We run picking warehouses where people walk the aisles with hand carts. We want a warehouse picking assist robot: a self-driving shelf cart that brings totes to the picker and takes them away.

1. It carries three of our 600 x 400 mm totes, up to 200 mm tall, one above another, with 26 kg in each. Staff must be able to change the spacing for other goods.
2. It finds its own way among people and racks at up to 1.5 m/s, and turns end for end on the spot in a 900 mm aisle.
3. Floors are dusty concrete, with dips of up to 8 mm under a wheel, ramps of up to 3 degrees and door sills up to 10 mm high.
4. Fully loaded on the level, it stops from full speed within 1.5 m, even if its power fails, and then stays put on our ramps. People ahead and behind can reach an emergency stop.
5. One person can push a stopped robot clear, even with a flat battery.
6. It works a nine-hour shift on one charge and recharges without help. Batteries are changed on site.
7. The picker reads our standard touch monitor standing up, its middle between 1.2 and 1.5 m high, and scans goods there. The monitor is 10.1 inch, 236 x 170 x 28 mm, with a VESA 75 mount (four M4, 75 mm apart).
8. It is no taller than 1,650 mm and no heavier than 110 kg empty.
9. Outer covers get knocked. They must be replaceable without dismantling the robot.
10. We need 300 a year, at a middle price.

The maker is a general machine builder with machining, sheet metal, welding, plastics, painting and electronics assembly. Outside suppliers offer castings, forgings, mouldings, extrusions, rubber, springs and standard components.

---

## What 78 kg on a narrow cart asks for

I plan for 90 kg empty, so 168 kg loaded. Rolling resistance is taken as 2%.

| Case | Working | Force at the floor |
|---|---|---|
| Start at 0.5 m/s², level | 168 x 0.5 + 33 | 117 N |
| Climb 3 degrees steadily | 86 + 33 | 119 N |
| Start on that ramp | 119 + 84 | 203 N |
| Hold on that ramp | 168 x 9.81 x sin 3° | 86 N |

The totes set the plan. Shelves that take 600 x 400 mm are 624 mm long, and their corners sweep a 736 mm circle about the middle. The 900 mm aisle leaves little to add to that.

## Turning in 900 mm

| Layout | At the brief's limits | Verdict |
|---|---|---|
| Two driven wheels amidships, casters front and rear | 736 mm circle | chosen |
| Driven wheels 180 mm behind the middle, casters ahead | far corner at 529 mm, so a 1,059 mm circle | too wide |
| Steered axle, 400 mm wheelbase, 45 degrees | fixed axle's middle runs on a 400 mm radius | too wide |

The base is round, 559 mm across, with flattened sides 516 mm apart. The track is 420 mm. Four 75 mm twin-wheel casters stand 200 mm ahead of and behind the axle.

## Keeping the driven wheels on the floor

With six rigid supports, a dip under the axle would leave the drive hanging on the casters. So each driven wheel sits on a rocker, 110 mm behind its pivot, that swings 5.2 degrees each way: 10 mm of travel against the 8 mm asked.

A 1.7 N/mm spring, compressed by 35 mm, gives 60 N. Its lever is 199 mm to the wheel's 110, so it puts about 108 N on the tyre; the drive's own weight brings that to about 135 N. In a 10 mm dip about 80 N remains.

Springs alone would leave 270 N on both tyres under full load. At a friction of 0.5 that grips with 135 N, and the ramp start needs 203 N. So a rubber buffer is set to touch each rocker when the robot is empty. At 150 N/mm at the tyre, the buffers pass an estimated 60% of the payload to the driven wheels. The rear casters are sprung too, so that they give way to this.

If a bump drives the rocker to its stop, the tyre sees about 1,700 N, 39 mm outboard of the rocker's face, while spring and buffer push back with 1,100 N, 7 mm inside it. That is about 74 N m on a 14 mm shaft, or 275 MPa. Mild steel would yield; stainless 420 bar, bought hardened and tempered to 600 MPa proof stress, keeps a factor of two.

## A motor inside the wheel

Two 138 mm wide batteries side by side leave 47 mm between the bay's wall and the tyre. Brake and rocker take 31 mm of it, so an inboard gearmotor doesn't fit. A direct-drive hub motor does, inside a 121 x 34 mm tyre.

Each wheel needs 3.5 N m to start on the level, 3.6 to climb and 6.1 to start on the ramp. The motor gives 4 N m rated and 10 peak. Its bearings lie either side of the tyre's centre line. At 237 rpm it runs at 1.5 m/s.

A 6 N m spring-applied brake on each wheel closes when power goes. Together they give 198 N at the floor.

A key on the service panel lifts both brakes, so that the robot can be pushed. Flat batteries can't lift them, so a socket beside the key takes a 24 V, 2 Ah hand pack with its own 2 A fuse. It comes with the robot, though the parts list lacks it yet, and the staff keep it charged. Both coils draw 1 A, which it gives for about two hours. A diode in the lead from the release fuse keeps flat batteries from draining it. A second one, in the socket's lead, keeps charged batteries, at up to 29 V on the dock, from charging it unchecked.

## Nine hours, and weight kept low

The robot draws an estimated 110 W on average, so a shift takes 990 Wh. Two sealed 12 V, 55 Ah lead-acid batteries hold 1,320 Wh. Lithium would save well over half of their 33 kg, but it costs more, and this narrow robot wants weight near the floor. The price is wear: three quarters of the charge goes every shift.

## Totes in from either end

A single mast behind the totes would carry 26 kg at about 300 mm, 77 N m per level, and close one end. Two side frames hold each shelf from both sides and leave both ends open.

Each frame has two extruded posts, 180 mm apart, with slotted rails inside. The two upper shelves hang on side brackets, clamped by eight M4 screws each. At 2 kN tension and 0.15 friction these hold 2,400 N against 255 N of payload. The lowest tray is fixed, on four spacers.

Two panels close each frame, 12 mm apart. The head's five cables rise between them on the right.

## Seeing out, and the head

The laser scanner hangs in a slot round the front of the base. The slot's walls sweep back by 21 degrees, which gives a view of at least 220 degrees. Nothing structural crosses it: the deck stands on the side bulkheads. A depth camera and the charge port sit below. The head ties the frames together and holds monitor, barcode reader, speaker and both stop buttons. The rear one is on its back, 1,400 mm up: on the service panel, at 168 mm, people would have to stoop for it. It stands 282 mm inside the shelves' rear edge, within an arm's reach over the top tote.

## Pieces, materials and processes at 300 a year

| Family | Material | Process, and what it asks |
|---|---|---|
| Chassis | S235, 3 to 5 mm | laser cut, folded, welded; tabs locate the plates |
| Rockers, pivot blocks, hub parts | 6061-T6 | milled or turned; each hub bearing's seat cut in one set-up with the fit between drum and cover |
| Axles; pivot shafts | C45; stainless 420 | turned |
| Tyres | natural rubber | pressed, bonded to the drum |
| Skirts, white covers | ABS, 3 mm | vacuum formed; draft, round edges, openings routed |
| Posts, rails | 6063-T6 | extruded; posts alone take 1,090 m a year |
| Deck | 6061-T6, 6 mm | laser cut, holes drilled in a jig |
| Shelves, tray, head | 5052-H32, 2 to 3 mm | laser cut, folded, painted |
| Sills, top and foot bars | 6061-T6 | sawn, machined |

Injection tools over half a metre wide would be spread over only 300 sets a year. Formed covers vary more, so the skirts have 3 mm seams and 8 mm holes for M4 screws, which lets each be set by 2 mm.

Motor kits, brakes, casters, bearings, batteries, computer, sensors and monitor are bought.

## Leads that move

Motor leads leave through the hollow axle and make a free loop before the fender, so that the rocker can swing. Two contactors in series feed the drives. The charge port is live only while a short pilot pole is mated.

## Building and servicing

The chassis is welded first, then takes casters, drive units and electronics. Deck, side frames and upper covers go on as one unit. The head drops onto four started screws, then the shelves go in. Batteries go in through the deck, before scanner, hatch, low tray and skirts. To change them, take off the low tray (four screws), the hatch (eight) and the battery retainer (two), and undo the poles.

## Check against the brief

| Need | Verdict |
|---|---|
| Three totes, 26 kg each | height met: 239 mm each with the shelves spread evenly; spacing is reset by eight screws a shelf; at least 401 x 602 mm clear, but 1 mm of play in width is thin, so fit and sag are to be tested with real totes |
| 1.5 m/s; 900 mm aisle | met: 1.5 m/s; 736 mm |
| Finding its way | missed just ahead of the trays, which reach out above the scanner's view, and behind, where no sensor looks; the rest to be tested |
| 8 mm dips, 3 degree ramps | met: 10 mm of travel; 6.1 of 10 N m, and (270 + 0.6 x 765) x 0.5 = 365 N of grip against 203 N; missed with both wheels in an 8 mm dip on a ramp, where 2 x 91 N x 0.5 grips with 91 N against 119 N: stronger springs are needed, and to be tested |
| 10 mm sills | missed: about 5 mm from rest when loaded (estimate); higher ones need a ramp |
| Dust | hubs are sealed; the fan draws unfiltered air into the base, whose bare circuit boards must be coated or covered; to be tested |
| Stop in 1.5 m | 198 N / 168 kg = 1.2 m/s², 0.95 m; to be tested |
| Hold on ramps | met on an even ramp: 198 N against 86 N; not shown in that dip, where 91 N of grip is under a tenth more, on an assumed friction: the stronger springs must mend this too |
| Stop buttons | met: ahead at 1,305 mm, on the head's left side; behind at 1,400 mm, on its back |
| Push clear | met: about 33 N on the level and 119 N up a ramp, with the brakes released by key; with flat batteries, the hand pack lifts them; open on ramps, where the key stays turned and a robot let go rolls off with 86 - 33 = 53 N: a release that works only while held, within reach of whoever pushes, must replace it |
| Nine hours, self-charging | 990 of 1,320 Wh with new batteries; not shown with worn ones, which hold 1,056 Wh at 80%, only 66 Wh above an estimated need: their life has to be worked out, or larger ones fitted; the dock isn't in the model yet; power draw and docking to be tested |
| Monitor | met: middle at 1,394 mm, with the barcode reader below it |
| Height, mass | met: 1,498 mm; 90 kg estimated, to be weighed |
| Replaceable covers | skirts met, four screws each; missed for the two white covers, closed rings that come off only with the deck |
| Middle price | not costed; open until the pieces are priced and the buyer names a figure |

Two more weak spots come with the narrow base. Empty, it tips at an estimated 130 N side push at 1.3 m, and as easily from behind, over front casters that trail to 188 mm from the middle: 883 N x 188 / 1,300 = 128 N. A push across a corner needs least: the line from a driven wheel to a front caster's outer tread, 69 mm to the side, passes 168 mm from the middle, and 883 N x 168 / 1,300 = 114 N. And the low tray reaches 32 mm ahead of the skirt, above the scanner's view.

## Tipped too easily, blind ahead of the trays and behind

The model that follows has none of these changes yet; all of them hold up its release.

- Tipping: the base must grow, with driven wheels and casters further out, within the 736 mm circle; how far, and whether that circle is wide enough, has to be worked out from the push a person gives from any side.
- Overhang: a second sensor, in the head, must watch the space ahead of the trays; its view past loaded trays down to the lowest one, and a sixth cable in the mast, have to be worked out.
- People: the scanner reports only to the computer, and nothing watches the rear. ISO 3691-4 asks for performance level d: safety scanners that act on the safety relay must cover every way the robot drives or turns.
- Dip on a ramp: stronger drive springs must keep 203 N on each tyre (203 / 0.5 / 2); what the casters lose is to be checked.
- White covers: each must be split into front and rear halves; how the front ones are held beside the scanner's slot, where no post can stand, and how their screws are reached has to be worked out.
- Sills: can the buyer lay ramps at those over 5 mm? If not, the larger base must take larger wheels, and with them stronger motors and brakes, as the same torque gives less force at a larger tyre.

design.py (build123d, millimetres) builds the pieces and their assembly, and ends with product, the parts list, where each made piece names the folder of its shop programs. Its other words: bodies: what moves as one, the first standing still; joins: how the copies of a body hold; joints: a tree, each at 0 in the pose drawn; stops: copies that meet at the end of a range; rolls: how it runs on the floor; springs: their two ends; cables: drawn only; order: each copy with the way it comes from, and how far; show: about six seconds of the product at work; along: threaded on before the wire is fixed; bends: pressed aside as the other moves; carries: the load of its use; yearly: how many are made in a year; spec: the ratings, loads, sizes and flows of such a product; drives: what moves each axis; tools: tool points with their payload. Part 1 of 4:

FILE: design.py
import functools
import math

from build123d import *


# A shelf robot on a round base with two sprung hub motors between two rigid front casters and two sprung rear ones. Forward is -y, the robot's left is +x.
SIDES = (1, -1)

# Base skin
BASE_R, BASE_HALF_W, SIDE_LEAN, SIDE_BLEND = 279.5, 258, 3, 70
WALL, SKIN_EDGE, ROUTED_R, WINDOW_R = 3, 5, 7, 4
SEAM, BAND_SET, RING_SEAM = 3, 1.5, 0.6  # the skirts' seams and the band's set-back take up the scatter of formings and weldment
LAP, LAP_T, LAP_TOP = 9, 2, 256  # a ring in the band laps behind both skirts
SKIRT_LOW, SKIRT_TOP, CURL_R, CURL_Z = 33, 223, 45, 62
BROW_TOP, BROW_HALF, BROW_FOOT_HALF = 246, 123, 137
RECESS_TAPER = 14
CAMERA_RECESS = dict(floor=254, low=182, top=215, half_low=82, half_top=98)
SCOOP_LOW, SCOOP_FOOT, SCOOP_TOP, SCOOP_DEPTH = 119, 128, 172, 6.5
CAMERA_Z, CAMERA_W, CAMERA_H, CAMERA_D, CAMERA_SCREWS = 198.5, 90, 25, 25, 45  # two M3, as on a RealSense D435
CAMERA_WINDOW, BEZEL, BEZEL_SCREWS = (132, 29), (148, 44, 2), 112
PORT_Z, PORT_W, PORT_H, PORT_D, PORT_SCREWS, PORT_PLAY = 150, 50, 30, 44, 38, 3
PORT_BLADE, PILOT_SHORT = 10, 5  # the pilot pole mates last and parts first
SERVICE_RECESS = dict(floor=257, low=138, top=198, half_low=88, half_top=88)
SERVICE_Z, SERVICE_W, SERVICE_H = 168, 164, 52
VENT_ZS, VENT_W, VENT_H = (64, 76, 88), 84, 7
SKIRT_SCREW_Y, SKIRT_SCREW_ZS, SKIRT_HOLE, SKIRT_WASHER = 22, (132, 196), 8, (15, 1)  # the holes let each skirt be set by 2 mm each way
ARCH_HALF, ARCH_TOP = 70, 44  # the lip is cut away beside each hub
BAND_TOP, BAND_DRAFT, BAND_RIM = 308, 3, 45  # the white covers have draft for their forming tools
SLOT_FLOOR, SLOT_APEX, SLOT_SWEEP, SLOT_LEAN, SLOT_NOSE_R, SLOT_LAND, CEILING_T = 265, -194, 21, 5, 60, 22, 2
RING_TOP, RING_INSET, RING_DRAFT, RING_EDGE, RING_RIM = 353, 3, 5, 8, 26
DECK_T, DECK_INSET = 6, 11
DECK_TOP = RING_TOP + DECK_T
LID_T, HATCH, HATCH_OPENING = 3, (340, 320), (284, 292)  # the batteries lift out through the deck
HATCH_SCREWS = [(a * x, b * y) for a in SIDES for b in SIDES for x, y in ((160, 35), (70, 153))]
SCANNER_PLATE, SCANNER_OPENING = (52, -263, -172), (32, -261, -180)  # half width, front, rear; scanner and lamp lift out as one
SCANNER_PLATE_SCREWS = [(s * 43, y) for s in SIDES for y in (-220, -183)]
SCANNER_Y, SCANNER_W, SCANNER_BODY, SCANNER_H, SCANNER_HOOD, SCANNER_TIP, SCANNER_SCREWS = -230, 60, 42, 86, 56, 36, 44
RING_SCREWS = [(s * x, y) for s in SIDES for x, y in ((110, -235), (235, 46), (110, 235))]
BAND_POSTS = [(s * x, y) for s in SIDES for x, y in ((219, -50), (130, 205))]

# Welded chassis
FLOOR_Z, PLATE_T, STEEL_T, TAB_W, TAB_L, TAB_PLAY = 40, 4, 3, 30, 2.5, 0.2
FLOOR_TOP = FLOOR_Z + PLATE_T
BAY_X, BAY_Y, CROSS_TOP, CROSS_HALF, SIDE_SHOULDER, DECK_FLANGE_HALF, DECK_FLANGE = 142, 117, 250, 236, 295, 95, 24
FLOOR_HALF_X, FLOOR_HALF_Y, FLOOR_CORNER_X, CROSS_FOOT, WHEEL_GAP_X, WHEEL_GAP_YS = 236, 137, 220, 230, 151, (-84, 65)
SIDE_TABS, CROSS_TABS, FENDER_TABS, BRIDGE_TABS = (-95, 95), (-60, 60), (-60, 60), (-70, 70)
DECK_SCREWS = [(s * 162, y) for s in SIDES for y in (-70, 0, 70)]
FENDER_Z, MOTOR_LEAD_HOLE = 168, (172, 28, 28)  # the hole passes the motor's plug
FENDER_TOP = FENDER_Z + PLATE_T
STRAP_HALF, STRAP_LOW, STRAP_TOP = 36, 120, 208
# Each bridge reaches out to the skirt as a bumper; its gussets stand in line with the side bulkheads.
BRIDGE_Z, BRIDGE_T, BRIDGE_R, GUSSET_END, GUSSET_H = 100, 5, 266, 220, 45
BRIDGE_TOP = BRIDGE_Z + BRIDGE_T
BUMPER_SWEEP, BUMPER_GRIP, BUMPER_LEG, BUMPER_H, BUMPER_GAP = 54, 8, 3, 16, 1
# The casters are the largest that swivel between the battery bay and the skirt, and stand as far ahead and behind as it lets them.
CASTER_X, CASTER_Y, CASTER_D, CASTER_TRAIL, CASTER_PLATE, CASTER_HOLES = 58, 200, 75, 12, (66, 52, 3.5), (52, 38)
CASTER_WEB, CASTER_WIDTH, CASTER_AXLE, CASTER_RACE = 10, 35, 8, 84
CASTER_ARM, CASTER_ARM_HALF, CASTER_HORN, CASTER_CHEEKS, CASTER_SWING = 50, 10, 24, 28, 7  # the rear wheels rise by 6 mm on their arms
CASTERS = [(s * CASTER_X, f * CASTER_Y) for f in (-1, 1) for s in SIDES]
CASTER_SCREWS = [(a * CASTER_HOLES[0] / 2, b * CASTER_HOLES[1] / 2) for a in SIDES for b in SIDES]

# Hub motor; w runs inward along the axle from the middle of the tyre
TRACK, WHEEL_D, TYRE_W, DRUM_D, RIM_D, ROTOR_D, MAGNET_D, STATOR_D = 420, 121, 34, 105, 110, 90, 78, 77
AXLE_Z = WHEEL_D / 2
STACK_W, STACK_LOW, STATOR_SHOULDER, COVER_T, COVER_BOSS, SPIGOT_W = 25, -17, -6, 4, 43, 5
DRUM_FLOOR, DRUM_BACK, DRUM_END, DRUM_BOSS, DRUM_BOSS_W, ENCODER_D = -24.5, -27.5, -31.5, 44, -15, 62
COVER_FACE = TYRE_W / 2 + COVER_T
COVER_BEARING, DRUM_BEARING, BEARING_W = (25, 28.8, 37), (20, 23.8, 32), 7  # 6805 and 6804: bore, inner ring, outside
SEAL, HUB_CAP, SNAP_RING, SNAP_GROOVE = (28, 35, 4), (28, 4), (28.4, 1.5), (33, 1.6)  # the snap ring is an SB 32
STACK_BORE, STATOR_HUB_BORE, STATOR_HUB_CUP, STATOR_HUB_COLLAR, STATOR_HUB_SLOT, KEYWAY_TOP = 48, 20.04, 44.5, (51, 1.5), (13, 17), 12.8  # the slot: width, floor
BEARING_GRIP, LEAD_IN, AXLE_THREAD = 0.02, 0.5, 13  # the outer rings turn under their load, so their seats are N7, and stay tight 45 K warmer
# The 6804 locates the wheel; the 6805's inner ring slides on the axle, with BEARING_FLOAT to its shoulder.
COVER_BEARING_W, DRUM_BEARING_W, BEARING_SLIDE, BEARING_FLOAT = STACK_LOW + STACK_W, -25, 0.02, 0.5
DRAW_GAP = 0.4  # the axle is short by this, so that the end screw clamps the 6804's inner ring and the stator
BRAKE_D, BRAKE_T, BRAKE_W, BRAKE_DISC, BRAKE_PCD, BRAKE_FLATS, BRAKE_BOSS = 90, 17, 22, (78, 4), 74, 42, (48, 28)
ROCKER_W = BRAKE_W + BRAKE_T
FLANGE_D, FLANGE_W, PILOT_D, PILOT_L = 50, 33, 22, 5
LEAD_BORE, LEAD_BORE_END, LEAD_WINDOW, LEAD_WINDOW_AT, LEAD_START = 10, -5, (13, 9), 1, (-2.5, 18)  # the window opens beside the stator's hub
POWER_LEAD, SENSOR_LEAD, BRAKE_LEAD, POTTING_L, SLEEVE_T = (5, 1.35), (2.8, -2.6), 3, 15, 0.5  # leads: diameter, offset in the bore
LOOP_Y, LOOP_LOW, LOOP_TOP = -58, 104, 142  # the leads' free loop between rocker and fender
KEY_W, KEY_L, KEY_AT, KEY_SUNK = 6, 10, -12, 3.5  # DIN 6885 A 6 x 6
WASHER_D, WASHER_T, O_RING_W, O_RING_GROOVE = 23.5, 5, 14.5, (87.6, 2)
COVER_SCREWS = [(48.75 * math.cos(k * math.pi / 3), 48.75 * math.sin(k * math.pi / 3)) for k in range(6)]
BRAKE_SCREWS = [(BRAKE_PCD / 2 * math.cos(a), BRAKE_PCD / 2 * math.sin(a)) for a in map(math.radians, (30, 150, 270))]
AXLE_SCREWS, AXLE_DOWEL = [(13 * a, 13 * b) for a in SIDES for b in SIDES], (0, -18)

# Suspension; the pivot lies low, under the floor plate, so that a tyre's push changes its load by only a quarter of that push
ARM, PIVOT_Z, ROCKER_T, ROCKER_SWING, PIVOT_BOSS = 110, 27, 14, 5.2, 23
ROCKER_X = TRACK / 2 - ROCKER_W
SPRING_X, SPRING_Y, TAIL_LOW, TAIL_TOP, TAIL_END, BUMP_Y = ROCKER_X - ROCKER_T / 2, 89, 72.8, 92, 104, 53.5
JOURNAL_D, SHAFT_SEAT_D, SHAFT_HEAD, BUSH, BUSH_FLANGE, END_PLAY = 14, 15, (18, 3), (16, 12), (22, 1), 0.1
BLOCK_L, BLOCK_W, BLOCK_H, BLOCK_SCREWS, BLOCK_GRIP, BLOCK_DOWEL_DEPTH = 42, 48, 25, (34, 26), 14, 8
BLOCK_X = ROCKER_X + END_PLAY + BUSH_FLANGE[1]
SPRING_D, SPRING_WIRE, SPRING_COILS, SPRING_FITTED, SPRING_FREE = 28, 2.5, 14, 70, 105  # 1.7 N/mm: with the drive's weight, 135 N on each tyre and 80 N in a 10 mm dip
# The cap's screws are threaded to the head and stay in the fender over 40 mm of lift: they draw the spring down, and let all 35 mm of it off.
SEAT_D, SEAT_T, SEAT_SPIGOT, SEAT_H, CAP_D, CAP_FLATS, CAP_T, CAP_SCREWS = 30, 3, 22, 8, 54, 32, 5, [(0, -21.5), (0, 21.5)]
# Each load buffer is screwed down until it touches its rocker with the robot empty on a level floor, and locked; at 150 N/mm at the tyre, the two take 60% of a payload.
BUFFER_D, BUFFER_H, LOAD_BUFFER_H, BUFFER_POST, POST_STUD, STUD_L = 20, 10, 30, 40, 20, 12
BUFFER_POST_Z = TAIL_TOP + LOAD_BUFFER_H
STOP_PIN, STOP_PIN_Y = (8, 30), -11  # level with the pivot; it meets the floor plate from below before the load buffer is squeezed past half

# Supply and electronics
BATTERY, BATTERY_X, MAT_T, TERMINAL, TERMINAL_H, BATTERY_HANDLE = (138, 229, 208), 70, 2, (40, 88), 4, (24, 124, 30)  # group 22NF
BATTERY_TOP = FLOOR_TOP + MAT_T + BATTERY[2]
SHEET_T, FOAM_T, RETAINER_W, RETAINER_T, RETAINER_LUG, RETAINER_SCREWS = 2, 5, 40, 5, 20, [(0, -134), (0, 134)]
RETAINER_Z = BATTERY_TOP + 0.7 * FOAM_T  # it squeezes its pad by 30%
FUSE_HOLDER, FUSE_FEET = (70, 26, 22), 40
COMPUTER, COMPUTER_Z, COMPUTER_FEET, COMPUTER_FOOT_T, PORT_PITCH_Z, PORT_ROW, IMU_Y, IMU_SCREWS = (200, 130, 46), 180, (107, 45), 3, 16, 24, 178, 34
BOARD_T, BOARD_CORNER, STANDOFF_L, STANDOFF_D = 1.6, 3, 10, 4.2
DRIVE_BOARD, DRIVE_BOARD_AT, POWER_BOARD, POWER_BOARD_Z, BOARD_HOLE_INSET = (90, 126), (195, -50), (146, 88), 198, 5
DRIVE_SOCKETS = dict(motor=(0, 53), supply=(-14, -8), sensors=(-23, -56), bus=(-2, -56), safety=(13, -56), brake=(26, -56), release=(40, -48))
DRIVE_PIN_PITCH, POWER_PIN_PITCH, CHARGE_FUSE_AT = 7.5, 5.7, (18, -27)
POWER_SOCKETS = dict(
    scanner=(-56, 36), lamp=(-45, 36), screen=(-34, 36), fan=(-23, 36), relay=(-12, 36), button=(8, 36), signals=(26, 36), computer=(52, 36), charger=(-54, -27), battery=(48, -27),
)
SOCKET_PEGS, SOCKET_PEG_D, FUSE_PEG_D = dict(charger=(5.3, -5.6), battery=(5.6, 3.5)), 1.8, 2.4  # from the middle of each Mega-Fit socket
CONTACTOR_X, CONTACTOR_Z, CONTACTOR_H, CONTACTOR_FEET, CONTACTOR_STUDS = 36, 128, 58, 46, 18
BUS_AT, BUS_FEET, ANTENNA_AT = (120, 156), 72, (222, 80)
RELAY, RELAY_AT, RELAY_FEET = (90, 35, 58), (-132, 156), 102  # DIN 43880, two modules wide
SENSOR_Y, SENSOR_HALF, SENSOR_TOP, SENSOR_CHEEK, BRACKET_FOOT, BRACKET_SCREW_X, BEZEL_SPACER = -224, 72, 214, (44, 10), 24, 15, 18  # the cheeks' depth at foot and top
PANEL_Y, PANEL_HALF, PANEL_FOOT_HALF, PANEL_TOP = 250, 86, 50, 200
FAN_Y, FAN_W, FAN_D, FAN_HOLES, FAN_BORE, GUARD_T = -100, 60, 25, 50, 3.7, 1.5
GRILLE_SLOT, GRILLE_PITCH = 6, 9
BREAKER_X, BREAKER_POLE, BREAKER_SCREWS, BUTTON_X, BUTTON_PITCH, RELEASE_X, RELEASE_SOCKET_X = -60, 20, 36, -24, 24, 2, 48

# Frame
RAIL_X, RAIL_T, POST_T, POST_W, POST_Y = 204, 10, 20, 30, 90
POST_X = RAIL_X + RAIL_T
SILL_H, TOP_BAR_H, FRAME_TOP, FOOT_TOP = 55, 25, 1350, 565
POST_LOW = DECK_TOP + SILL_H
POST_L = FRAME_TOP - TOP_BAR_H - POST_LOW
SLOT_MOUTH, SLOT_LIP, SLOT_W, SLOT_DEPTH, SLOT_NUT = 6.2, 1.8, 11.5, 6.5, (11, 26, 4)  # for the nuts of slot 6
PORT_PITCH, BAR_GRIP, GROOVE_DEPTH, DARK_PANEL, SILVER_PANEL = 16, 15, 5, (1.5, 3), (16.6, 1.5)  # panels: from the post's inner face, thickness
RAIL_SCREW_ZS, FOOT_SCREW_ZS, SILL_SCREW_YS, HARNESS_SLOT = (590, 790, 945, 1110, 1300), (450, 540), (-62, -30, 30, 62), (40, 11)
POST_HOLE_ZS, POST_HOLE_D = (580, 860, 1140), 4
HARNESS_EXIT, EXIT_SLOT, HARNESS_GRIP = (-45, 1185), (44, 18), (26.5, 4.5)
BAR_L, BAR_COUNTERBORE, FOOT_COUNTERBORE, RAIL_HEAD_HOLE = 2 * POST_Y + POST_W, 9.5, (8, 4.5), 9.5

# Shelves: 602 x 402 clear, for a 600 x 400 tote
SHELF_T, SHELF_BEND, SHELF_HALF_L, SHELF_HALF_W, LIP_H, CHEEK_H, CHEEK_HALF = 3, 4, 312, 195.5, 15, 40, 135
SHELF_SCREW_Z, NUT_BAR_PITCH = 22, 14
SHELF_FOOT_X, SHELF_FEET, SHELF_FOOT_YS, SHELF_FOOT_SLOT = 171, 183, (-285, -95, 95, 285), 8  # the slots let each bracket be set against its rails
SHELF_ZS = (697, 975)
SHELF_SLOT_X, SHELF_SLOT_W, SHELF_SLOT_END, SHORT_SLOT_L = 122, 14, 235, 130
STRIP_W, STRIP_L, STRIP_T, SHELF_STRIP_X, TRAY_STRIP_X = 50, 590, 3, 57, 137
TOTE_STOP, TOTE_STOP_Y, TOTE_STOP_SCREWS = (30, 12, 14), -299, 19
LOW_TRAY_Z, LOW_TRAY_HALF, GUIDE_H, GUIDE_FROM, REAR_LIP_H, LINER_T = 405, RAIL_X - 0.5, 38, 145, 18, 1
SPACERS, SPACER_D = [(a * 180, b * 170) for a in SIDES for b in SIDES], 20
BIN_W, BIN_L, BIN_H, BIN_FRONT_H, BIN_BAND, BIN_WALL, BIN_RIM, BIN_AT = 356, 290, 142, 84, 36, 2.5, 9, (8, -262)
BIN_BACK, BOTTLE_W, BOTTLE_T, BOTTLE_NECK, TALL_BOTTLE, SHORT_BOTTLE, ROUND_CAP, RED_CAP, BOTTLE_LEAN = (5, 12), 52, 40, 20, 216, 160, 52, 38, 45
LAMP_W, LAMP_H, LAMP_D, LAMP_Y, LAMP_POCKET, LAMP_BOARD, LENS_T = 100, 37, 22, -254, (80, 24, 9), (74, 20), 3
LED_Z, LENS_SCREWS, LAMP_SCREWS, LAMP_BOARD_SCREWS, LAMP_LEAD_BORE, LAMP_LEAD_HOLE = 21, 90, 76, 67, 10, (22, -190, 10)
LAMP_Z = DECK_TOP + LID_T

# Head
HEAD_LOW, HEAD_TOP, NOSE_Y, NOSE_Z, SCREEN_LEAN, WING_SWEEP, HOOD_SWEEP = 1260, 1496, -283, 1280, 10, 19, 7.5
HEAD_SIDE_LOW, WING_ROOT, HOOD_HALF, HEAD_FLANGE, HEAD_GAP = 1153, -105, 132, 22, 0.3
GUSSET_TOP_X, GUSSET_LOW_X, GUSSET_LOW_Z, GUSSET_LEG_X, CROSS_BAR, CROSS_BAR_AT = 122, 165, 1180, 190, 20, (16, 1184)
SCREEN, SCREEN_AT, DISPLAY, WINDOW_HALF, WINDOW_LOW, WINDOW_TOP, TAB_HALF, TAB_TOP, VESA = (236, 170, 28), 116, (216, 135), 112, 36, 196, 40, 58, 75  # up the sloping front
SCREEN_SOCKETS = [(-90, -40), (-70, -40)]  # USB-C and supply
STOP_AT, STOP_HOLE, STOP_HEAD, STOP_COLLAR, STOP_STROKE = (1, 72), 22.3, 40, 44, 4  # on the wing: up from its middle, forward from its root
REAR_STOP_AT = (0, 1400)  # on the head's back, where people behind reach it standing
WING_SCREWS, SPEAKER_AT, SPEAKER_SCREWS = [(-31, 35), (-31, 132)], (6, 90), 48
READER, READER_LENS, READER_SCREWS = (48, 18, 14), 12, 38
HEAD_SLOT_MOUTH = 12
HEAD_SCREW_ZS, BACK_SIDE_ZS, BACK_FLOOR_SCREWS, HOOD_SCREW_X = (1170, 1235), (1240, 1322), [(x, 1273) for x in (-70, 70)], 100
SCREEN_FOOT_SCREWS, HEAD_LEAD_HOLE = [(x, y) for x in (-32, 32) for y in (-236, -206)], (-166, -45)

# Fasteners
PITCH = {3: 0.5, 4: 0.7, 5: 0.8, 6: 1.0}
CLEARANCE = {3: 3.4, 4: 4.5, 5: 5.5, 6: 6.6}
SUNK_HEAD = 2.24
CLINCH = {3: (4.2, 6.3, 1.5), 4: (5.4, 7.9, 2), 5: (6.4, 8.7, 2), 6: (8.7, 11, 4)}  # shank, body, height
UP = (Align.CENTER, Align.CENTER, Align.MIN)


def tan(angle):
    return math.tan(math.radians(angle))


def sin(angle):
    return math.sin(math.radians(angle))


def cos(angle):
    return math.cos(math.radians(angle))


def pair(pitch, y=0):
    return [(-pitch / 2, y), (pitch / 2, y)]


def grid(width, height, x=0, y=0):
    return [(x + a * width / 2, y + b * height / 2) for a in SIDES for b in SIDES]


def board_holes(size, x=0, y=0):
    return grid(size[0] - 2 * BOARD_HOLE_INSET, size[1] - 2 * BOARD_HOLE_INSET, x, y)


# Sketches and features


def outline(*corners):
    """A sketch through corners (x, y), or (x, y, radius) where they are rounded."""
    points = [tuple(c[:2]) for c in corners]
    turning = sum(a[0] * b[1] - a[1] * b[0] for a, b in zip(points, points[1:] + points[:1]))
    with BuildSketch() as s:
        Polygon(*(points if turning > 0 else points[::-1]), align=None)
        for x, y, radius in (c for c in corners if len(c) == 3):
            fillet(s.vertices().sort_by_distance((x, y, 0))[0], radius)
    return s.sketch


def symmetric(*corners):
    """An outline from the corners of its right half."""
    return outline(*corners, *((-c[0], *c[1:]) for c in reversed(corners) if c[0]))


def leaf(width, length, radius=3):
    """A flange's outline, from its bend."""
    return symmetric((width / 2, 0), (width / 2, length, radius))


def slots(spots, length, width, angle=0):
    with BuildSketch() as s:
        with Locations(*spots):
            SlotOverall(length, width, rotation=angle)
    return s.sketch


def windows(spots, width, height, radius=0):
    with BuildSketch() as s:
        with Locations(*spots):
            RectangleRounded(width, height, radius) if radius else Rectangle(width, height)
    return s.sketch


def circles(spots, d):
    with BuildSketch() as s:
        with Locations(*spots):
            Circle(d / 2)
    return s.sketch


def hexagon(across_flats):
    with BuildSketch() as s:
        RegularPolygon(across_flats / 2, 6, major_radius=False)
    return s.sketch


def level(z):
    return Plane.XY.offset(z)


def underside(z):
    return Plane((0, 0, z), x_dir=(1, 0, 0), z_dir=(0, 0, -1))


def facing_front(y):
    return Plane.XZ.offset(-y)


def facing_left(x):
    return Plane.YZ.offset(x)


def pad(plane, sketch, height, mode=Mode.ADD):
    extrude(plane * sketch, amount=height, dir=plane.z_dir, mode=mode)


def cut(plane, sketch, depth):
    pad(plane, sketch, depth, Mode.SUBTRACT)


def drill(plane, spots, d, depth):
    cut(plane, circles(spots, d), depth)


def tap(plane, spots, d, depth):
    """Blind threads, drilled three pitches deeper."""
    drill(plane, spots, d, depth)
    drill(plane, spots, round(d - PITCH[d], 1), depth + math.copysign(3 * PITCH[d], depth))


def countersink(plane, spots, d, depth):
    """Holes for ISO 10642 screws whose heads lie flush with plane."""
    drill(plane, spots, CLEARANCE[d], depth)
    head = SUNK_HEAD * d / 2
    for x, y in spots:
        mouth = Plane(plane.from_local_coords((x, y)), z_dir=plane.z_dir * math.copysign(1, depth))
        add(Solid.make_cone(head, 1, head - 1, mouth), mode=Mode.SUBTRACT)


def turn(profile, mode=Mode.ADD):
    """Revolves corners (diameter, z) about z."""
    revolve(Plane.XZ * outline(*((d / 2, *rest) for d, *rest in profile)), Axis.Z, mode=mode)


def bore_shape(d, t):
    """A bored seat through a plate, with a lead-in at each end."""
    with BuildPart() as p:
        turn([(0, 0), (d + 2 * LEAD_IN, 0), (d, LEAD_IN), (d, t - LEAD_IN), (d + 2 * LEAD_IN, t), (0, t)])
    return p.part


def ring(bore, d, low, top, mode=Mode.ADD):
    turn([(bore, low), (d, low), (d, top), (bore, top)], mode)


def bend_frame(plane, start, end, angle, t, radius):
    a, b = plane.from_local_coords(start), plane.from_local_coords(end)
    root = Plane((a + b) / 2, x_dir=b - a, z_dir=plane.z_dir)
    return root, t + (radius or t) if angle > 0 else -(radius or t)


def bent(plane, start, end, angle, t, radius=None):
    """The plane of a flange that grows to the left of start-end and folds toward plane's normal; its origin is the middle of its root."""
    root, centre = bend_frame(plane, start, end, angle, t, radius)
    return Plane(root.location * Pos(0, 0, centre) * Rot(angle, 0, 0) * Pos(0, 0, -centre))


def fold(plane, start, end, angle, t, radius=None):
    """Adds that bend, and gives the flange's plane."""
    root, centre = bend_frame(plane, start, end, angle, t, radius)
    half = math.dist(start, end) / 2
    edge = Face(Wire.make_polygon([root.from_local_coords(c) for c in ((-half, 0, 0), (half, 0, 0), (half, 0, t), (-half, 0, t))]))
    add(Solid.revolve(edge, abs(angle), Axis(root.from_local_coords((0, 0, centre)), root.x_dir * math.copysign(1, angle))))
    return bent(plane, start, end, angle, t, radius)


def flange(plane, start, end, angle, t, length, radius=None):
    folded = fold(plane, start, end, angle, t, radius)
    pad(folded, leaf(math.dist(start, end), length), t)
    return folded


def tabs(spots, length, thickness, angle=0):
    """Slots for the tabs of a welded plate."""
    size = (length + 2 * TAB_PLAY, thickness + 2 * TAB_PLAY)
    return windows(spots, *(size[::-1] if angle else size))


# Covers


def plan(inset=0.0):
    """The base seen from above: a circle with two flattened, slightly ridged sides."""
    half, far = BASE_HALF_W - inset / cos(SIDE_LEAN), BASE_R + 20
    sides = symmetric((half - far * tan(SIDE_LEAN), -far), (half, 0), (half - far * tan(SIDE_LEAN), far))
    with BuildSketch() as s:
        Circle(BASE_R - inset)
        add(sides, mode=Mode.INTERSECT)
        fillet([v for v in s.vertices() if abs(v.Y) > 1], SIDE_BLEND - inset)
    return s.sketch


def side_plane(side, y, inset):
    """On the flat side of the base at y, with z as the sketch's y and the normal outward."""
    lean = math.copysign(SIDE_LEAN, y)
    normal = Vector(side * cos(lean), sin(lean), 0)
    return Plane(Vector(side * (BASE_HALF_W - abs(y) * tan(SIDE_LEAN)), y, 0) - normal * inset, x_dir=Vector(0, 0, 1).cross(normal), z_dir=normal)


def recess(inset, floor, low, top, half_low, half_top):
    """The tapered pocket in a skirt, grown by inset."""
    shape = symmetric((half_low, low, SKIN_EDGE), (half_top, top, SKIN_EDGE))
    with BuildPart() as p:
        with BuildSketch(facing_front(inset - floor)):
            add(shape)
            if inset:
                offset(amount=inset * tan(45 - RECESS_TAPER / 2))
        extrude(amount=BASE_R - floor + 3 * WALL, taper=-RECESS_TAPER)
        fillet(p.edges().group_by(Axis.Y)[-1], SKIN_EDGE - WALL + inset)
    return p.part


@functools.cache
def skirt_body(inset, front):
    """What a skirt's outer face (inset 0) or its inner face (inset WALL) encloses; both skirts are drawn facing -y."""
    pocket = recess(inset, **(CAMERA_RECESS if front else SERVICE_RECESS))
    lead, ledge = SCOOP_DEPTH / (SCOOP_TOP - SCOOP_FOOT), SCOOP_DEPTH / (SCOOP_FOOT - SCOOP_LOW)
    scoop = outline((SCOOP_DEPTH - BASE_R, SCOOP_FOOT, SKIN_EDGE), (-BASE_R - 0.5, SCOOP_TOP + 0.5 / lead), (-BASE_R - 5, SCOOP_TOP), (-BASE_R - 5, SCOOP_LOW - 5 / ledge))
    with BuildPart() as p:
        pad(level(CURL_Z - CURL_R + inset), plan(inset), SLOT_FLOOR)
        fillet(p.edges().group_by(Axis.Z)[0], CURL_R - inset)
        add(pocket, mode=Mode.SUBTRACT)
        on_skin = lambda v: abs(math.hypot(v.X, v.Y) - BASE_R + inset) < 0.01
        fillet([e for e in p.edges(Select.LAST) if e.length < 250 and all(on_skin(e @ t) for t in (0, 0.5, 1))], SKIN_EDGE - inset)
        if front:
            with BuildSketch(Plane.YZ):
                add(scoop)
                if inset:
                    offset(amount=inset)
            extrude(amount=BROW_HALF, both=True, mode=Mode.SUBTRACT)
    return p.part


def brow(gap=0.0):
    """The front skirt's outline from ahead, with its raised middle."""
    return symmetric((300, SKIRT_LOW), (300, SKIRT_TOP + gap), (BROW_FOOT_HALF + gap / 2, SKIRT_TOP + gap, ROUTED_R - gap), (BROW_HALF + gap / 2, BROW_TOP + gap, ROUTED_R + gap))


def camera_window():
    return windows([(0, CAMERA_Z)], *CAMERA_WINDOW, WINDOW_R)


def port_window():
    return windows([(0, PORT_Z)], PORT_W + 2 * PORT_PLAY, PORT_H + 2 * PORT_PLAY, WINDOW_R)


def service_window():
    return windows([(0, SERVICE_Z)], SERVICE_W, SERVICE_H, WINDOW_R)


def vents():
    return slots([(0, z) for z in VENT_ZS], VENT_W, VENT_H)


def wheel_arch():
    """Seen from the side."""
    return symmetric((ARCH_HALF, SKIRT_LOW - 10), (ARCH_HALF, ARCH_TOP, ROUTED_R))


def skirt(front, shape, openings):
    with BuildPart() as p:
        add(skirt_body(0, front))
        add(skirt_body(WALL, front), mode=Mode.SUBTRACT)
        pad(facing_front(-SEAM / 2), shape, 300, Mode.INTERSECT)
        for opening in openings:
            cut(facing_front(SCANNER_Y), opening, 60)
        cut(facing_left(-BASE_R), wheel_arch(), 2 * BASE_R)
        for side in SIDES:
            drill(side_plane(side, -SKIRT_SCREW_Y, 0), [(0, z) for z in SKIRT_SCREW_ZS], SKIRT_HOLE, -WALL)
    return p.part


def make_front_skirt():
    return skirt(True, brow(), [camera_window(), port_window()])


def make_rear_skirt():
    return skirt(False, symmetric((300, SKIRT_LOW), (300, SKIRT_TOP)), [service_window(), vents()])


def wedge(back=0.0):
    """All that lies ahead of the scanner slot's swept-back wall, moved back by so much."""
    apex = SLOT_APEX + back / cos(SLOT_SWEEP)
    return symmetric((0, apex, SLOT_NOSE_R - back), (330, apex + 330 * tan(SLOT_SWEEP)), (330, -330))


def creased(part, edge):
    normals = [f.normal_at(edge @ 0.5) for f in part.faces() if any(edge.is_same(e) for e in f.edges())]
    return len(normals) == 2 and normals[0].get_angle(normals[1]) > 20


def band_cone(inset, top):
    """The band's drafted wall, from below its lower edge up to top."""
    below = 15
    extrude(level(SKIRT_TOP - below) * plan(BAND_SET + inset - below * tan(BAND_DRAFT)), amount=top - SKIRT_TOP + below, taper=BAND_DRAFT)


@functools.cache
def band_body(inset):
    """What the white band's outer or inner face encloses."""
    with BuildPart() as slot:
        extrude(level(SLOT_FLOOR - inset) * wedge(inset * tan(45 - SLOT_LEAN / 2)), amount=BAND_TOP - SLOT_FLOOR + 15, taper=-SLOT_LEAN)
        fillet(slot.edges().group_by(Axis.Z)[0], SKIN_EDGE - WALL + inset)
    with BuildPart() as p:
        band_cone(inset, BAND_TOP - inset)
        add(slot.part, mode=Mode.SUBTRACT)
        fillet([e for e in p.edges() if e.center().Z > SLOT_FLOOR - inset - 1 and creased(p.part, e)], SKIN_EDGE - inset)
    return p.part


def band_opening():
    rim, ahead = plan(BAND_RIM), wedge(SLOT_LAND)
    with BuildSketch() as s:
        add(rim)
        add(ahead, mode=Mode.SUBTRACT)
        fillet([v for v in s.vertices() if abs(v.X) > BAY_X and ahead.distance_to(v) < 0.01], 2 * ROUTED_R)
    return s.sketch


def make_white_band():
    with BuildPart() as p:
        add(band_body(0))
        add(band_body(WALL), mode=Mode.SUBTRACT)
        cut(facing_front(300), symmetric((300, SKIRT_LOW), (300, SKIRT_TOP + SEAM)), 600)
        cut(facing_front(0), brow(SEAM), 300)
        cut(level(BAND_TOP), band_opening(), -2 * WALL)
        drill(level(BAND_TOP), BAND_POSTS, CLEARANCE[4], -WALL)
    return p.part


@functools.cache
def lap_body(inset, top=LAP_TOP):
    """What the lap ring's outer or inner face encloses."""
    with BuildPart() as p:
        band_cone(WALL + inset, top)
    return p.part


def lap_edge():
    """The lap ring's lower edge follows the skirts' upper one."""
    return Pos(0, -LAP) * brow()


def make_lap_ring():
    with BuildPart() as p:
        add(lap_body(0))
        add(lap_body(LAP_T), mode=Mode.SUBTRACT)
        split(bisect_by=level(SKIRT_TOP - LAP))
        cut(facing_front(0), lap_edge(), 300)
    return p.part


def make_slot_ceiling():
    with BuildPart() as p:
        pad(Plane.XY, plan(RING_INSET + WALL + 1), CEILING_T)
        pad(Plane.XY, wedge(SLOT_LAND - 2), CEILING_T, Mode.INTERSECT)
        drill(Plane.XY, [(0, SCANNER_Y)], SCANNER_HOOD + 4, CEILING_T)
    return p.part


@functools.cache
def ring_body(inset):
    """What the top ring's outer or inner face encloses."""
    below = 10
    with BuildPart() as p:
        extrude(level(BAND_TOP - below) * plan(RING_INSET + inset - below * tan(RING_DRAFT)), amount=RING_TOP - inset - BAND_TOP + below, taper=RING_DRAFT)
        fillet(p.edges().group_by(Axis.Z)[-1], RING_EDGE - inset)
    return p.part


def ring_opening():
    rim, notch = plan(RING_RIM), windows([(0, SCANNER_Y)], SCANNER_W + 12, SCANNER_W + 4, ROUTED_R)
    with BuildSketch() as s:
        add(rim)
        add(notch)
    return s.sketch


def make_top_ring():
    with BuildPart() as p:
        add(ring_body(0))
        add(ring_body(WALL), mode=Mode.SUBTRACT)
        split(bisect_by=level(BAND_TOP + RING_SEAM))
        cut(level(RING_TOP), ring_opening(), -2 * WALL)
        drill(level(RING_TOP), RING_SCREWS, CLEARANCE[4], -WALL)
    return p.part


SILL_SCREWS = [(s * (POST_X + POST_T / 2), y) for s in SIDES for y in SILL_SCREW_YS]
FOOT_SCREWS = grid(2 * RAIL_X + RAIL_T, 2 * POST_Y)
LAMP_FEET = pair(LAMP_SCREWS, LAMP_Y + LAMP_D - 7)
SCANNER_FEET = grid(SCANNER_SCREWS, SCANNER_SCREWS, 0, SCANNER_Y)


def tongue(half, front, rear):
    return symmetric((half, front, 6), (half, rear, 6))


def make_deck():
    top = level(DECK_T)
    with BuildPart() as p:
        pad(Plane.XY, plan(DECK_INSET), DECK_T)
        cut(Plane.XY, slots(pair(2 * POST_X + POST_T), *HARNESS_SLOT, 90), DECK_T)
        cut(Plane.XY, windows([(0, 0)], *HATCH_OPENING, 6), DECK_T)
        cut(Plane.XY, tongue(*SCANNER_OPENING), DECK_T)
        drill(Plane.XY, RING_SCREWS + BAND_POSTS + HATCH_SCREWS + SCANNER_PLATE_SCREWS, 4, DECK_T)
        countersink(top, DECK_SCREWS, 6, -DECK_T)
        countersink(Plane.XY, SILL_SCREWS, 6, DECK_T)
        countersink(Plane.XY, FOOT_SCREWS + SPACERS, 5, DECK_T)
    return p.part


FAN_SCREWS = grid(FAN_HOLES, FAN_HOLES, 0, FAN_Y)


def make_hatch():
    """Its fan draws the air up past the computer, and blows it out under the low tray."""
    with BuildPart() as p:
        pad(Plane.XY, windows([(0, 0)], *HATCH, 10), LID_T)
        drill(Plane.XY, HATCH_SCREWS, CLEARANCE[4], LID_T)
        drill(Plane.XY, FAN_SCREWS, CLINCH[3][0], LID_T)
        for y in (GRILLE_PITCH * (k - 2.5) for k in range(6)):
            cut(Plane.XY, slots([(0, FAN_Y + y)], round(2 * math.sqrt((FAN_W / 2 - 2) ** 2 - y**2)), GRILLE_SLOT), LID_T)
    return p.part


def make_scanner_plate():
    with BuildPart() as p:
        pad(Plane.XY, tongue(*SCANNER_PLATE), LID_T)
        drill(Plane.XY, SCANNER_PLATE_SCREWS, CLEARANCE[4], LID_T)
        drill(Plane.XY, [LAMP_LEAD_HOLE[:2]], LAMP_LEAD_HOLE[2], LID_T)
        countersink(level(LID_T), SCANNER_FEET, 3, -LID_T)
        countersink(Plane.XY, LAMP_FEET, 4, LID_T)
    return p.part


# Chassis

BLOCK_FEET = [spot for s in SIDES for spot in grid(*BLOCK_SCREWS[::-1], s * (BLOCK_X + BLOCK_L / 2), -ARM)]
BLOCK_DOWELS = [(s * (BLOCK_X + BLOCK_L / 2), y - ARM) for s in SIDES for y, _ in pair(BLOCK_SCREWS[0])]
SENSOR_FEET = pair(2 * BRACKET_SCREW_X, SENSOR_Y + 2 * STEEL_T + BRACKET_FOOT / 2)
PANEL_FEET = pair(2 * BRACKET_SCREW_X, PANEL_Y - 2 * STEEL_T - BRACKET_FOOT / 2)
CONTACTOR_SCREWS = [spot for s in SIDES for spot in ((s * CONTACTOR_X + x, CONTACTOR_Z) for x, _ in pair(CONTACTOR_FEET))]
BUS_SCREWS = [(BUS_AT[0] + x, BUS_AT[1]) for x, _ in pair(BUS_FEET)]
RELAY_SCREWS = [(RELAY_AT[0] + x, RELAY_AT[1]) for x, _ in pair(RELAY_FEET)]
COMPUTER_SCREWS = grid(2 * COMPUTER_FEET[0], 2 * COMPUTER_FEET[1], 0, COMPUTER_Z)
FENDER_CAP_SCREWS = [(SPRING_X + x, SPRING_Y + y) for x, y in CAP_SCREWS]


def make_floor_plate():
    wing = [(FLOOR_CORNER_X, FLOOR_HALF_Y, 6), (CROSS_FOOT + 1, BAY_Y + 4, 3), (FLOOR_HALF_X, BAY_Y - 8, 10)]
    front, rear = WHEEL_GAP_YS
    gap = [(FLOOR_HALF_X, front, 3), (WHEEL_GAP_X, front, 4), (WHEEL_GAP_X, rear, 4), (FLOOR_HALF_X, rear, 3)]
    with BuildPart() as p:
        pad(Plane.XY, symmetric(*((x, -y, r) for x, y, r in wing), *gap, *reversed(wing)), PLATE_T)
        cut(Plane.XY, tabs([(s * (BAY_X + PLATE_T / 2), y) for s in SIDES for y in SIDE_TABS], TAB_W, PLATE_T, 90), PLATE_T)
        cut(Plane.XY, tabs([(x, s * (BAY_Y + STEEL_T / 2)) for s in SIDES for x in CROSS_TABS], TAB_W, STEEL_T), PLATE_T)
        drill(Plane.XY, BLOCK_FEET, CLINCH[5][0], PLATE_T)
        drill(Plane.XY, BLOCK_DOWELS, 4, PLATE_T)
        drill(Plane.XY, pair(2 * SPRING_X, SPRING_Y), CLEARANCE[6], PLATE_T)
    return p.part


def make_side_bulkhead():
    face, top = facing_left(0), RING_TOP - 2 * PLATE_T
    with BuildPart() as p:
        pad(face, symmetric((BAY_Y, FLOOR_TOP), (BAY_Y, CROSS_TOP), (DECK_FLANGE_HALF, SIDE_SHOULDER), (DECK_FLANGE_HALF, top)), PLATE_T)
        pad(face, windows([(y, FLOOR_TOP) for y in SIDE_TABS], TAB_W, 2 * TAB_L), PLATE_T)
        flange(face, (-DECK_FLANGE_HALF, top), (DECK_FLANGE_HALF, top), 90, PLATE_T, DECK_FLANGE)
        cut(face, tabs([(y, FENDER_Z + PLATE_T / 2) for y in FENDER_TABS], TAB_W, PLATE_T), PLATE_T)
        drill(level(RING_TOP), [(x - BAY_X, y) for x, y in DECK_SCREWS if x > 0], CLINCH[6][0], -PLATE_T)
    return p.part


def make_cross_bulkhead():
    """Its lug, folded away from the bay, takes the battery retainer."""
    face, half, root = facing_front(STEEL_T), RETAINER_W / 2, RETAINER_Z - 2 * STEEL_T
    with BuildPart() as p:
        pad(face, symmetric((CROSS_FOOT, FLOOR_TOP), (CROSS_HALF, CURL_Z, 10), (CROSS_HALF, FENDER_TOP + 6, 5), (BAY_X + 10, CROSS_TOP, 10), (half + 8, CROSS_TOP), (half + 8, CROSS_TOP - 4, 2), (half, CROSS_TOP - 4, 2), (half, root)), STEEL_T)
        flange(face, (-half, root), (half, root), -90, STEEL_T, RETAINER_LUG)
        drill(level(RETAINER_Z), [(0, RETAINER_SCREWS[1][1] - BAY_Y)], CLINCH[5][0], -STEEL_T)
        pad(face, windows([(x, FLOOR_TOP) for x in CROSS_TABS], TAB_W, 2 * TAB_L), STEEL_T)
        cut(face, tabs([(x, BRIDGE_Z + BRIDGE_T / 2) for x in BRIDGE_TABS], TAB_W, BRIDGE_T), STEEL_T)
        drill(face, board_holes(POWER_BOARD, 0, POWER_BOARD_Z), STANDOFF_D, STEEL_T)
        drill(face, BUS_SCREWS + RELAY_SCREWS, 3, STEEL_T)
        drill(face, COMPUTER_SCREWS + CONTACTOR_SCREWS, 4, STEEL_T)
    return p.part


def make_fender():
    root, edge = BAY_X + PLATE_T, lambda y: BASE_HALF_W - (WALL + STEEL_T) / cos(SIDE_LEAN) - y * tan(SIDE_LEAN)
    rim = [(root, BAY_Y), (CROSS_HALF, BAY_Y), (edge(BAY_Y - 8) - 3, BAY_Y - 8), (edge(STRAP_HALF), STRAP_HALF)]
    with BuildPart() as p:
        pad(Plane.XY, outline(*((x, -y) for x, y in rim), (edge(0), 0), *reversed(rim)), PLATE_T)
        pad(Plane.XY, windows([(root, y) for y in FENDER_TABS], 2 * TAB_L, TAB_W), PLATE_T)
        drill(Plane.XY, [(SPRING_X, SPRING_Y)], SEAT_D + 0.4, PLATE_T)
        drill(Plane.XY, [MOTOR_LEAD_HOLE[:2]], MOTOR_LEAD_HOLE[2], PLATE_T)
        drill(Plane.XY, board_holes(DRIVE_BOARD, *DRIVE_BOARD_AT), STANDOFF_D, PLATE_T)
        drill(Plane.XY, FENDER_CAP_SCREWS, 5, PLATE_T)
        drill(Plane.XY, [(SPRING_X, BUMP_Y)], 6, PLATE_T)
        drill(Plane.XY, [ANTENNA_AT], CLEARANCE[6], PLATE_T)
    return p.part


def make_caster_bridge():
    root, half = BAY_Y + STEEL_T, BAY_X - BRIDGE_T
    reach = (GUSSET_END - root) / 2
    with BuildPart() as p:
        pad(Plane.XY, symmetric((half, root), (half, BRIDGE_R + 1)), BRIDGE_T)
        pad(Plane.XY, circles([(0, 0)], 2 * BRIDGE_R), BRIDGE_T, Mode.INTERSECT)
        for s in SIDES:
            gusset = fold(Plane.XY, *[(s * half, GUSSET_END), (s * half, root)][::s], -90, BRIDGE_T)
            pad(gusset, outline((-s * reach, 0), (s * reach, 0), (s * reach, GUSSET_H), (s * (reach - 20), GUSSET_H, 5), (-s * reach, 16, 5)), BRIDGE_T)
        pad(Plane.XY, windows([(x, root) for x in BRIDGE_TABS], TAB_W, 2 * TAB_L), BRIDGE_T)
        drill(Plane.XY, [(s * CASTER_X + x, CASTER_Y + y) for s in SIDES for x, y in CASTER_SCREWS], 5, BRIDGE_T)
        drill(Plane.XY, [(x, abs(y)) for x, y in SENSOR_FEET + PANEL_FEET], CLEARANCE[5], BRIDGE_T)
        drill(Plane.XY, pair(IMU_SCREWS, IMU_Y), 3, BRIDGE_T)
    return p.part


def make_bumper():
    """Goes over a bridge's edge, and backs the skirt."""
    back, nose, middle = BRIDGE_R - BUMPER_GRIP, BASE_R - WALL - BUMPER_GAP, BRIDGE_T / 2
    half = [(BRIDGE_R, middle), (back, middle), (back, middle + BUMPER_LEG), (BRIDGE_R, BUMPER_H / 2), (nose, BUMPER_H / 2, 6)]
    section = outline(*((r, middle + z, *rest) for r, z, *rest in half), *((r, middle - z, *rest) for r, z, *rest in reversed(half)))
    with BuildPart() as p:
        revolve(Plane.YZ.rotated((0, 0, -BUMPER_SWEEP / 2)) * section, Axis.Z, BUMPER_SWEEP)
    return p.part


def make_skirt_strap():
    """Bent to the ridge of the base's side, it backs the seam between both skirts; the ridge of its inner face is the y axis."""
    root, middle = STEEL_T * tan(SIDE_LEAN), (STRAP_LOW + STRAP_TOP) / 2
    screws = [(z - middle, SKIRT_SCREW_Y / cos(SIDE_LEAN) - (WALL + STEEL_T) * tan(SIDE_LEAN) - root) for z in SKIRT_SCREW_ZS]
    with BuildPart() as p:
        folded = fold(Plane.XY, (root, STRAP_LOW), (root, STRAP_TOP), -2 * SIDE_LEAN, STEEL_T)
        for wing in (Plane((root, middle, 0), x_dir=(0, -1, 0)), folded):
            pad(wing, leaf(STRAP_TOP - STRAP_LOW, STRAP_HALF, 4), STEEL_T)
            drill(wing, screws, 4, STEEL_T)
    return p.part


def make_caster_plate():
    width, length, t = CASTER_PLATE
    with BuildPart() as p:
        pad(level(BRIDGE_Z - t), windows([(0, 0)], width, length, 6), t)
        turn([(0, CASTER_RACE + 1), (14, CASTER_RACE + 1), (14, CASTER_RACE + 3), (10, CASTER_RACE + 3), (10, CASTER_RACE + 11), (36, CASTER_RACE + 11), (38, BRIDGE_Z - t), (0, BRIDGE_Z - t)])
        drill(level(BRIDGE_Z), CASTER_SCREWS, CLEARANCE[5], -t)
    return p.part


def swivel_head():
    """The race that turns on the plate's kingpin."""
    race = CASTER_RACE
    turn([(0, race), (40, race), (40, race + 8), (36, race + 10.95), (0, race + 10.95)])
    turn([(0, race + 0.5), (14.2, race + 0.5), (14.2, race + 3.05), (10.1, race + 3.05), (10.1, race + 11), (0, race + 11)], Mode.SUBTRACT)


def stub_axles():
    axle = [(CASTER_TRAIL, CASTER_D / 2)]
    for s in SIDES:
        pad(facing_left(0), circles(axle, CASTER_AXLE - 0.05), s * CASTER_WIDTH / 2)
        pad(facing_left(s * CASTER_WIDTH / 2), circles(axle, 13), -s * 1.9)


def make_caster_fork():
    y, z, race = CASTER_TRAIL, CASTER_D / 2, CASTER_RACE
    with BuildPart() as p:
        pad(facing_left(-CASTER_WEB / 2), outline((-17, race + 1), (y - 10, z - 10, 7), (y + 10, z - 10, 7), (y + 10, z + 20), (17, race + 1)), CASTER_WEB)
        swivel_head()
        stub_axles()
    return p.part


CASTER_PIVOT = (CASTER_TRAIL - CASTER_ARM, CASTER_D / 2)


def make_rear_caster_fork():
    """Its web stops the arm both ways, and holds the spring and its preload screw, which are left undrawn"""
    (y, z), race, room = CASTER_PIVOT, CASTER_RACE, CASTER_WEB + 0.4
    heel = lambda u: (u, z + CASTER_ARM_HALF / cos(CASTER_SWING) + (u - y) * tan(CASTER_SWING))
    with BuildPart() as p:
        pad(facing_left(-CASTER_CHEEKS / 2), outline((y - 8, z - 8, 7), (y + 8, z - 8, 7), (y + 10, z + 20), (-14, race), (-14, race + 6), (y + 10, race + 6, 5), (y - 8, z + 25, 10)), CASTER_CHEEKS)
        cut(facing_left(-room / 2), outline((y - 10, z - 10), (0, z - 10), heel(0), heel(y + 2), (y + 2, z + CASTER_HORN + 3), (y - 10, z + CASTER_HORN + 3)), room)
        pad(facing_left(-CASTER_WEB / 2), outline(heel(y + 2), heel(CASTER_TRAIL), (17, race + 1), (-17, race + 1)), CASTER_WEB)
        pad(facing_left(-room / 2), circles([CASTER_PIVOT], CASTER_AXLE - 0.05), room)
        swivel_head()
    return p.part


def make_rear_caster_arm():
    """Its horn bears on the fork's web until the load passes the spring's preload."""
    (y, z), half = CASTER_PIVOT, CASTER_ARM_HALF
    shape = outline((y - 8, z - half, 7), (CASTER_TRAIL + half, z - half, 7), (CASTER_TRAIL + half, z + half, 7), (y + 2, z + half), (y + 2, z + CASTER_HORN), (y - 5, z + CASTER_HORN, 3))
    with BuildPart() as p:
        pad(facing_left(-CASTER_WEB / 2), shape, CASTER_WEB)
        drill(facing_left(-CASTER_WEB / 2), [CASTER_PIVOT], CASTER_AXLE, CASTER_WEB)
        stub_axles()
    return p.part


def make_caster_wheel():
    """One of a caster's two wheels, which turn each by itself."""
    inner, outer = CASTER_WEB / 2 + 0.2, CASTER_WIDTH / 2
    with BuildPart() as p:
        turn([(CASTER_AXLE, inner), (CASTER_D, inner, 2), (CASTER_D, outer, 3), (CASTER_D - 14, outer), (CASTER_D - 16, outer - 2), (CASTER_AXLE, outer - 2)])
    return p.part


# Hub motor and suspension

AXLE_END, AXLE_SHOULDER, AXLE_WAIST = DRUM_BEARING_W + DRAW_GAP, COVER_BEARING_W + BEARING_W + BEARING_FLOAT, COVER_BEARING[0] - 1

AXLE_PROFILE = [
    (DRUM_BEARING[0] - 1, AXLE_END), (DRUM_BEARING[0], AXLE_END + 0.5), (DRUM_BEARING[0], STATOR_SHOULDER), (AXLE_WAIST, STATOR_SHOULDER), (AXLE_WAIST, COVER_BEARING_W - 1),
    (COVER_BEARING[0] - BEARING_SLIDE, COVER_BEARING_W - 0.5), (COVER_BEARING[0] - BEARING_SLIDE, AXLE_SHOULDER), (SEAL[0] - 0.6, AXLE_SHOULDER), (SEAL[0], AXLE_SHOULDER + 1),
    (SEAL[0], FLANGE_W), (FLANGE_D - 1, FLANGE_W), (FLANGE_D - 0.04, FLANGE_W + 0.5), (FLANGE_D - 0.04, ROCKER_W),
    (PILOT_D - 0.04, ROCKER_W), (PILOT_D - 0.04, ROCKER_W + PILOT_L - 0.5), (PILOT_D - 1, ROCKER_W + PILOT_L),
]


def lead_window(inset=0.0):
    return windows([(0, LEAD_WINDOW_AT)], LEAD_WINDOW[1] - 2 * inset, LEAD_WINDOW[0] - 2 * inset, 3.5 - inset)


def make_axle():
    with BuildPart() as p:
        turn([(0, AXLE_END), *AXLE_PROFILE, (0, ROCKER_W + PILOT_L)])
        turn([(0, LEAD_BORE_END - 0.3 * LEAD_BORE), (LEAD_BORE, LEAD_BORE_END), (LEAD_BORE, ROCKER_W + PILOT_L), (0, ROCKER_W + PILOT_L)], Mode.SUBTRACT)
        tap(level(AXLE_END), [(0, 0)], 6, AXLE_THREAD)
        drill(level(FLANGE_W), AXLE_SCREWS, 5, ROCKER_W - FLANGE_W)
        drill(level(FLANGE_W), [AXLE_DOWEL], 4, ROCKER_W - FLANGE_W)
        cut(facing_front(DRUM_BEARING[0] / 2), slots([(0, KEY_AT)], KEY_L, KEY_W, 90), KEY_SUNK)
        cut(facing_front(2), lead_window(), -AXLE_WAIST / 2)
    return p.part


def make_lead_sleeve():
    """Lines the axle's window."""
    with BuildPart() as p:
        pad(facing_front(LEAD_BORE / 2), lead_window(0.03), -AXLE_WAIST / 3)
        cut(facing_front(LEAD_BORE / 2), lead_window(SLEEVE_T), -AXLE_WAIST / 3)
    return p.part


def make_stator_key():
    with BuildPart() as p:
        pad(Plane.XY, slots([(0, 0)], KEY_L, KEY_W), KEY_W)
    return p.part


STACK_TOP, STATOR_NOSE = STACK_LOW + STACK_W, DRUM_BEARING_W + BEARING_W
STATOR_HUB_END = STACK_TOP + STATOR_HUB_COLLAR[1]
STATOR_HUB_OUTSIDE = [
    (DRUM_BEARING[1] - 0.2, STATOR_NOSE), (DRUM_BEARING[1] - 0.2, STATOR_NOSE + 2), (DRUM_BEARING[2] - 2, STATOR_NOSE + 2), (DRUM_BEARING[2] - 2, DRUM_BOSS_W + 1), (STACK_BORE - 1, DRUM_BOSS_W + 1),
    (STACK_BORE - 0.04, DRUM_BOSS_W + 1 + LEAD_IN), (STACK_BORE - 0.04, STACK_TOP), (STATOR_HUB_COLLAR[0], STACK_TOP), (STATOR_HUB_COLLAR[0], STATOR_HUB_END),
]
STATOR_HUB_INSIDE = [(STATOR_HUB_CUP, STATOR_HUB_END), (STATOR_HUB_CUP, STATOR_SHOULDER), (STATOR_HUB_BORE + 0.6, STATOR_SHOULDER), (STATOR_HUB_BORE, STATOR_SHOULDER - 0.3), (STATOR_HUB_BORE, STATOR_NOSE)]


def make_stator_hub():
    """Keyed to the axle, and clamped between its shoulder and the 6804's inner ring. The stack is bonded on up to the collar; the slot passes its lead block and the read head's wires."""
    width, floor = STATOR_HUB_SLOT
    with BuildPart() as p:
        turn([*STATOR_HUB_OUTSIDE, *STATOR_HUB_INSIDE])
        cut(level(STATOR_NOSE), symmetric((width / 2, floor), (width / 2, STATOR_D / 2)), STATOR_HUB_END - STATOR_NOSE)
        cut(level(STATOR_NOSE), symmetric((KEY_W / 2 + 0.025, 0), (KEY_W / 2 + 0.025, KEYWAY_TOP)), STATOR_SHOULDER - STATOR_NOSE)
    return p.part


def make_stator():
    """18 wound teeth round a plain bore. The coils' and the sensors' wires meet in a block over the axle's window."""
    with BuildPart() as p:
        with BuildSketch(level(STACK_LOW)):
            Circle(STATOR_D / 2)
            Circle(STACK_BORE / 2, mode=Mode.SUBTRACT)
            with PolarLocations(STATOR_D / 2, 18):
                Rectangle(6, 2.5, mode=Mode.SUBTRACT)
        extrude(amount=STACK_W)
        turn([(52, STACK_LOW - 3.5, 1.5), (70, STACK_LOW - 3.5, 1.5), (70, STACK_TOP + 3, 1.5), (52, STACK_TOP + 3, 1.5)])
        pad(level(STACK_LOW - 3.5), windows([(0, 29)], 24, 9, 1), -2)
        pad(level(STATOR_SHOULDER), windows([(0, LEAD_START[1] + 4.5)], 12, 9, 3), 12)
    return p.part


def make_rotor():
    """A steel ring with 20 magnets."""
    with BuildPart() as p:
        ring(MAGNET_D, ROTOR_D - 0.05, STACK_LOW, STACK_LOW + STACK_W)
        with BuildSketch(level(STACK_LOW)):
            with PolarLocations(MAGNET_D / 2, 20):
                Rectangle(6, 1.5)
        extrude(amount=STACK_W, mode=Mode.SUBTRACT)
    return p.part


def make_encoder_ring():
    with BuildPart() as p:
        ring(DRUM_BOSS, ENCODER_D, DRUM_FLOOR, DRUM_FLOOR + 1.5)
    return p.part


DRUM_OUTSIDE = [
    (DRUM_D - 1, TYRE_W / 2), (DRUM_D, TYRE_W / 2 - 0.5), (DRUM_D, -TYRE_W / 2), (RIM_D, -TYRE_W / 2), (RIM_D, -20),
    (96, -20), (96, DRUM_BACK + 0.5), (95, DRUM_BACK), (52, DRUM_BACK), (36, DRUM_END),
]
DRUM_INSIDE = [
    (ROTOR_D + 1, TYRE_W / 2), (ROTOR_D, TYRE_W / 2 - 1.2), (ROTOR_D, DRUM_BOSS_W), (DRUM_BEARING[2] + 1, DRUM_BOSS_W), (DRUM_BEARING[2] - BEARING_GRIP, DRUM_BOSS_W - LEAD_IN),
    (DRUM_BEARING[2] - BEARING_GRIP, DRUM_BEARING_W), (HUB_CAP[0], DRUM_BEARING_W), (HUB_CAP[0], DRUM_END + LEAD_IN), (HUB_CAP[0] + 1, DRUM_END),
]
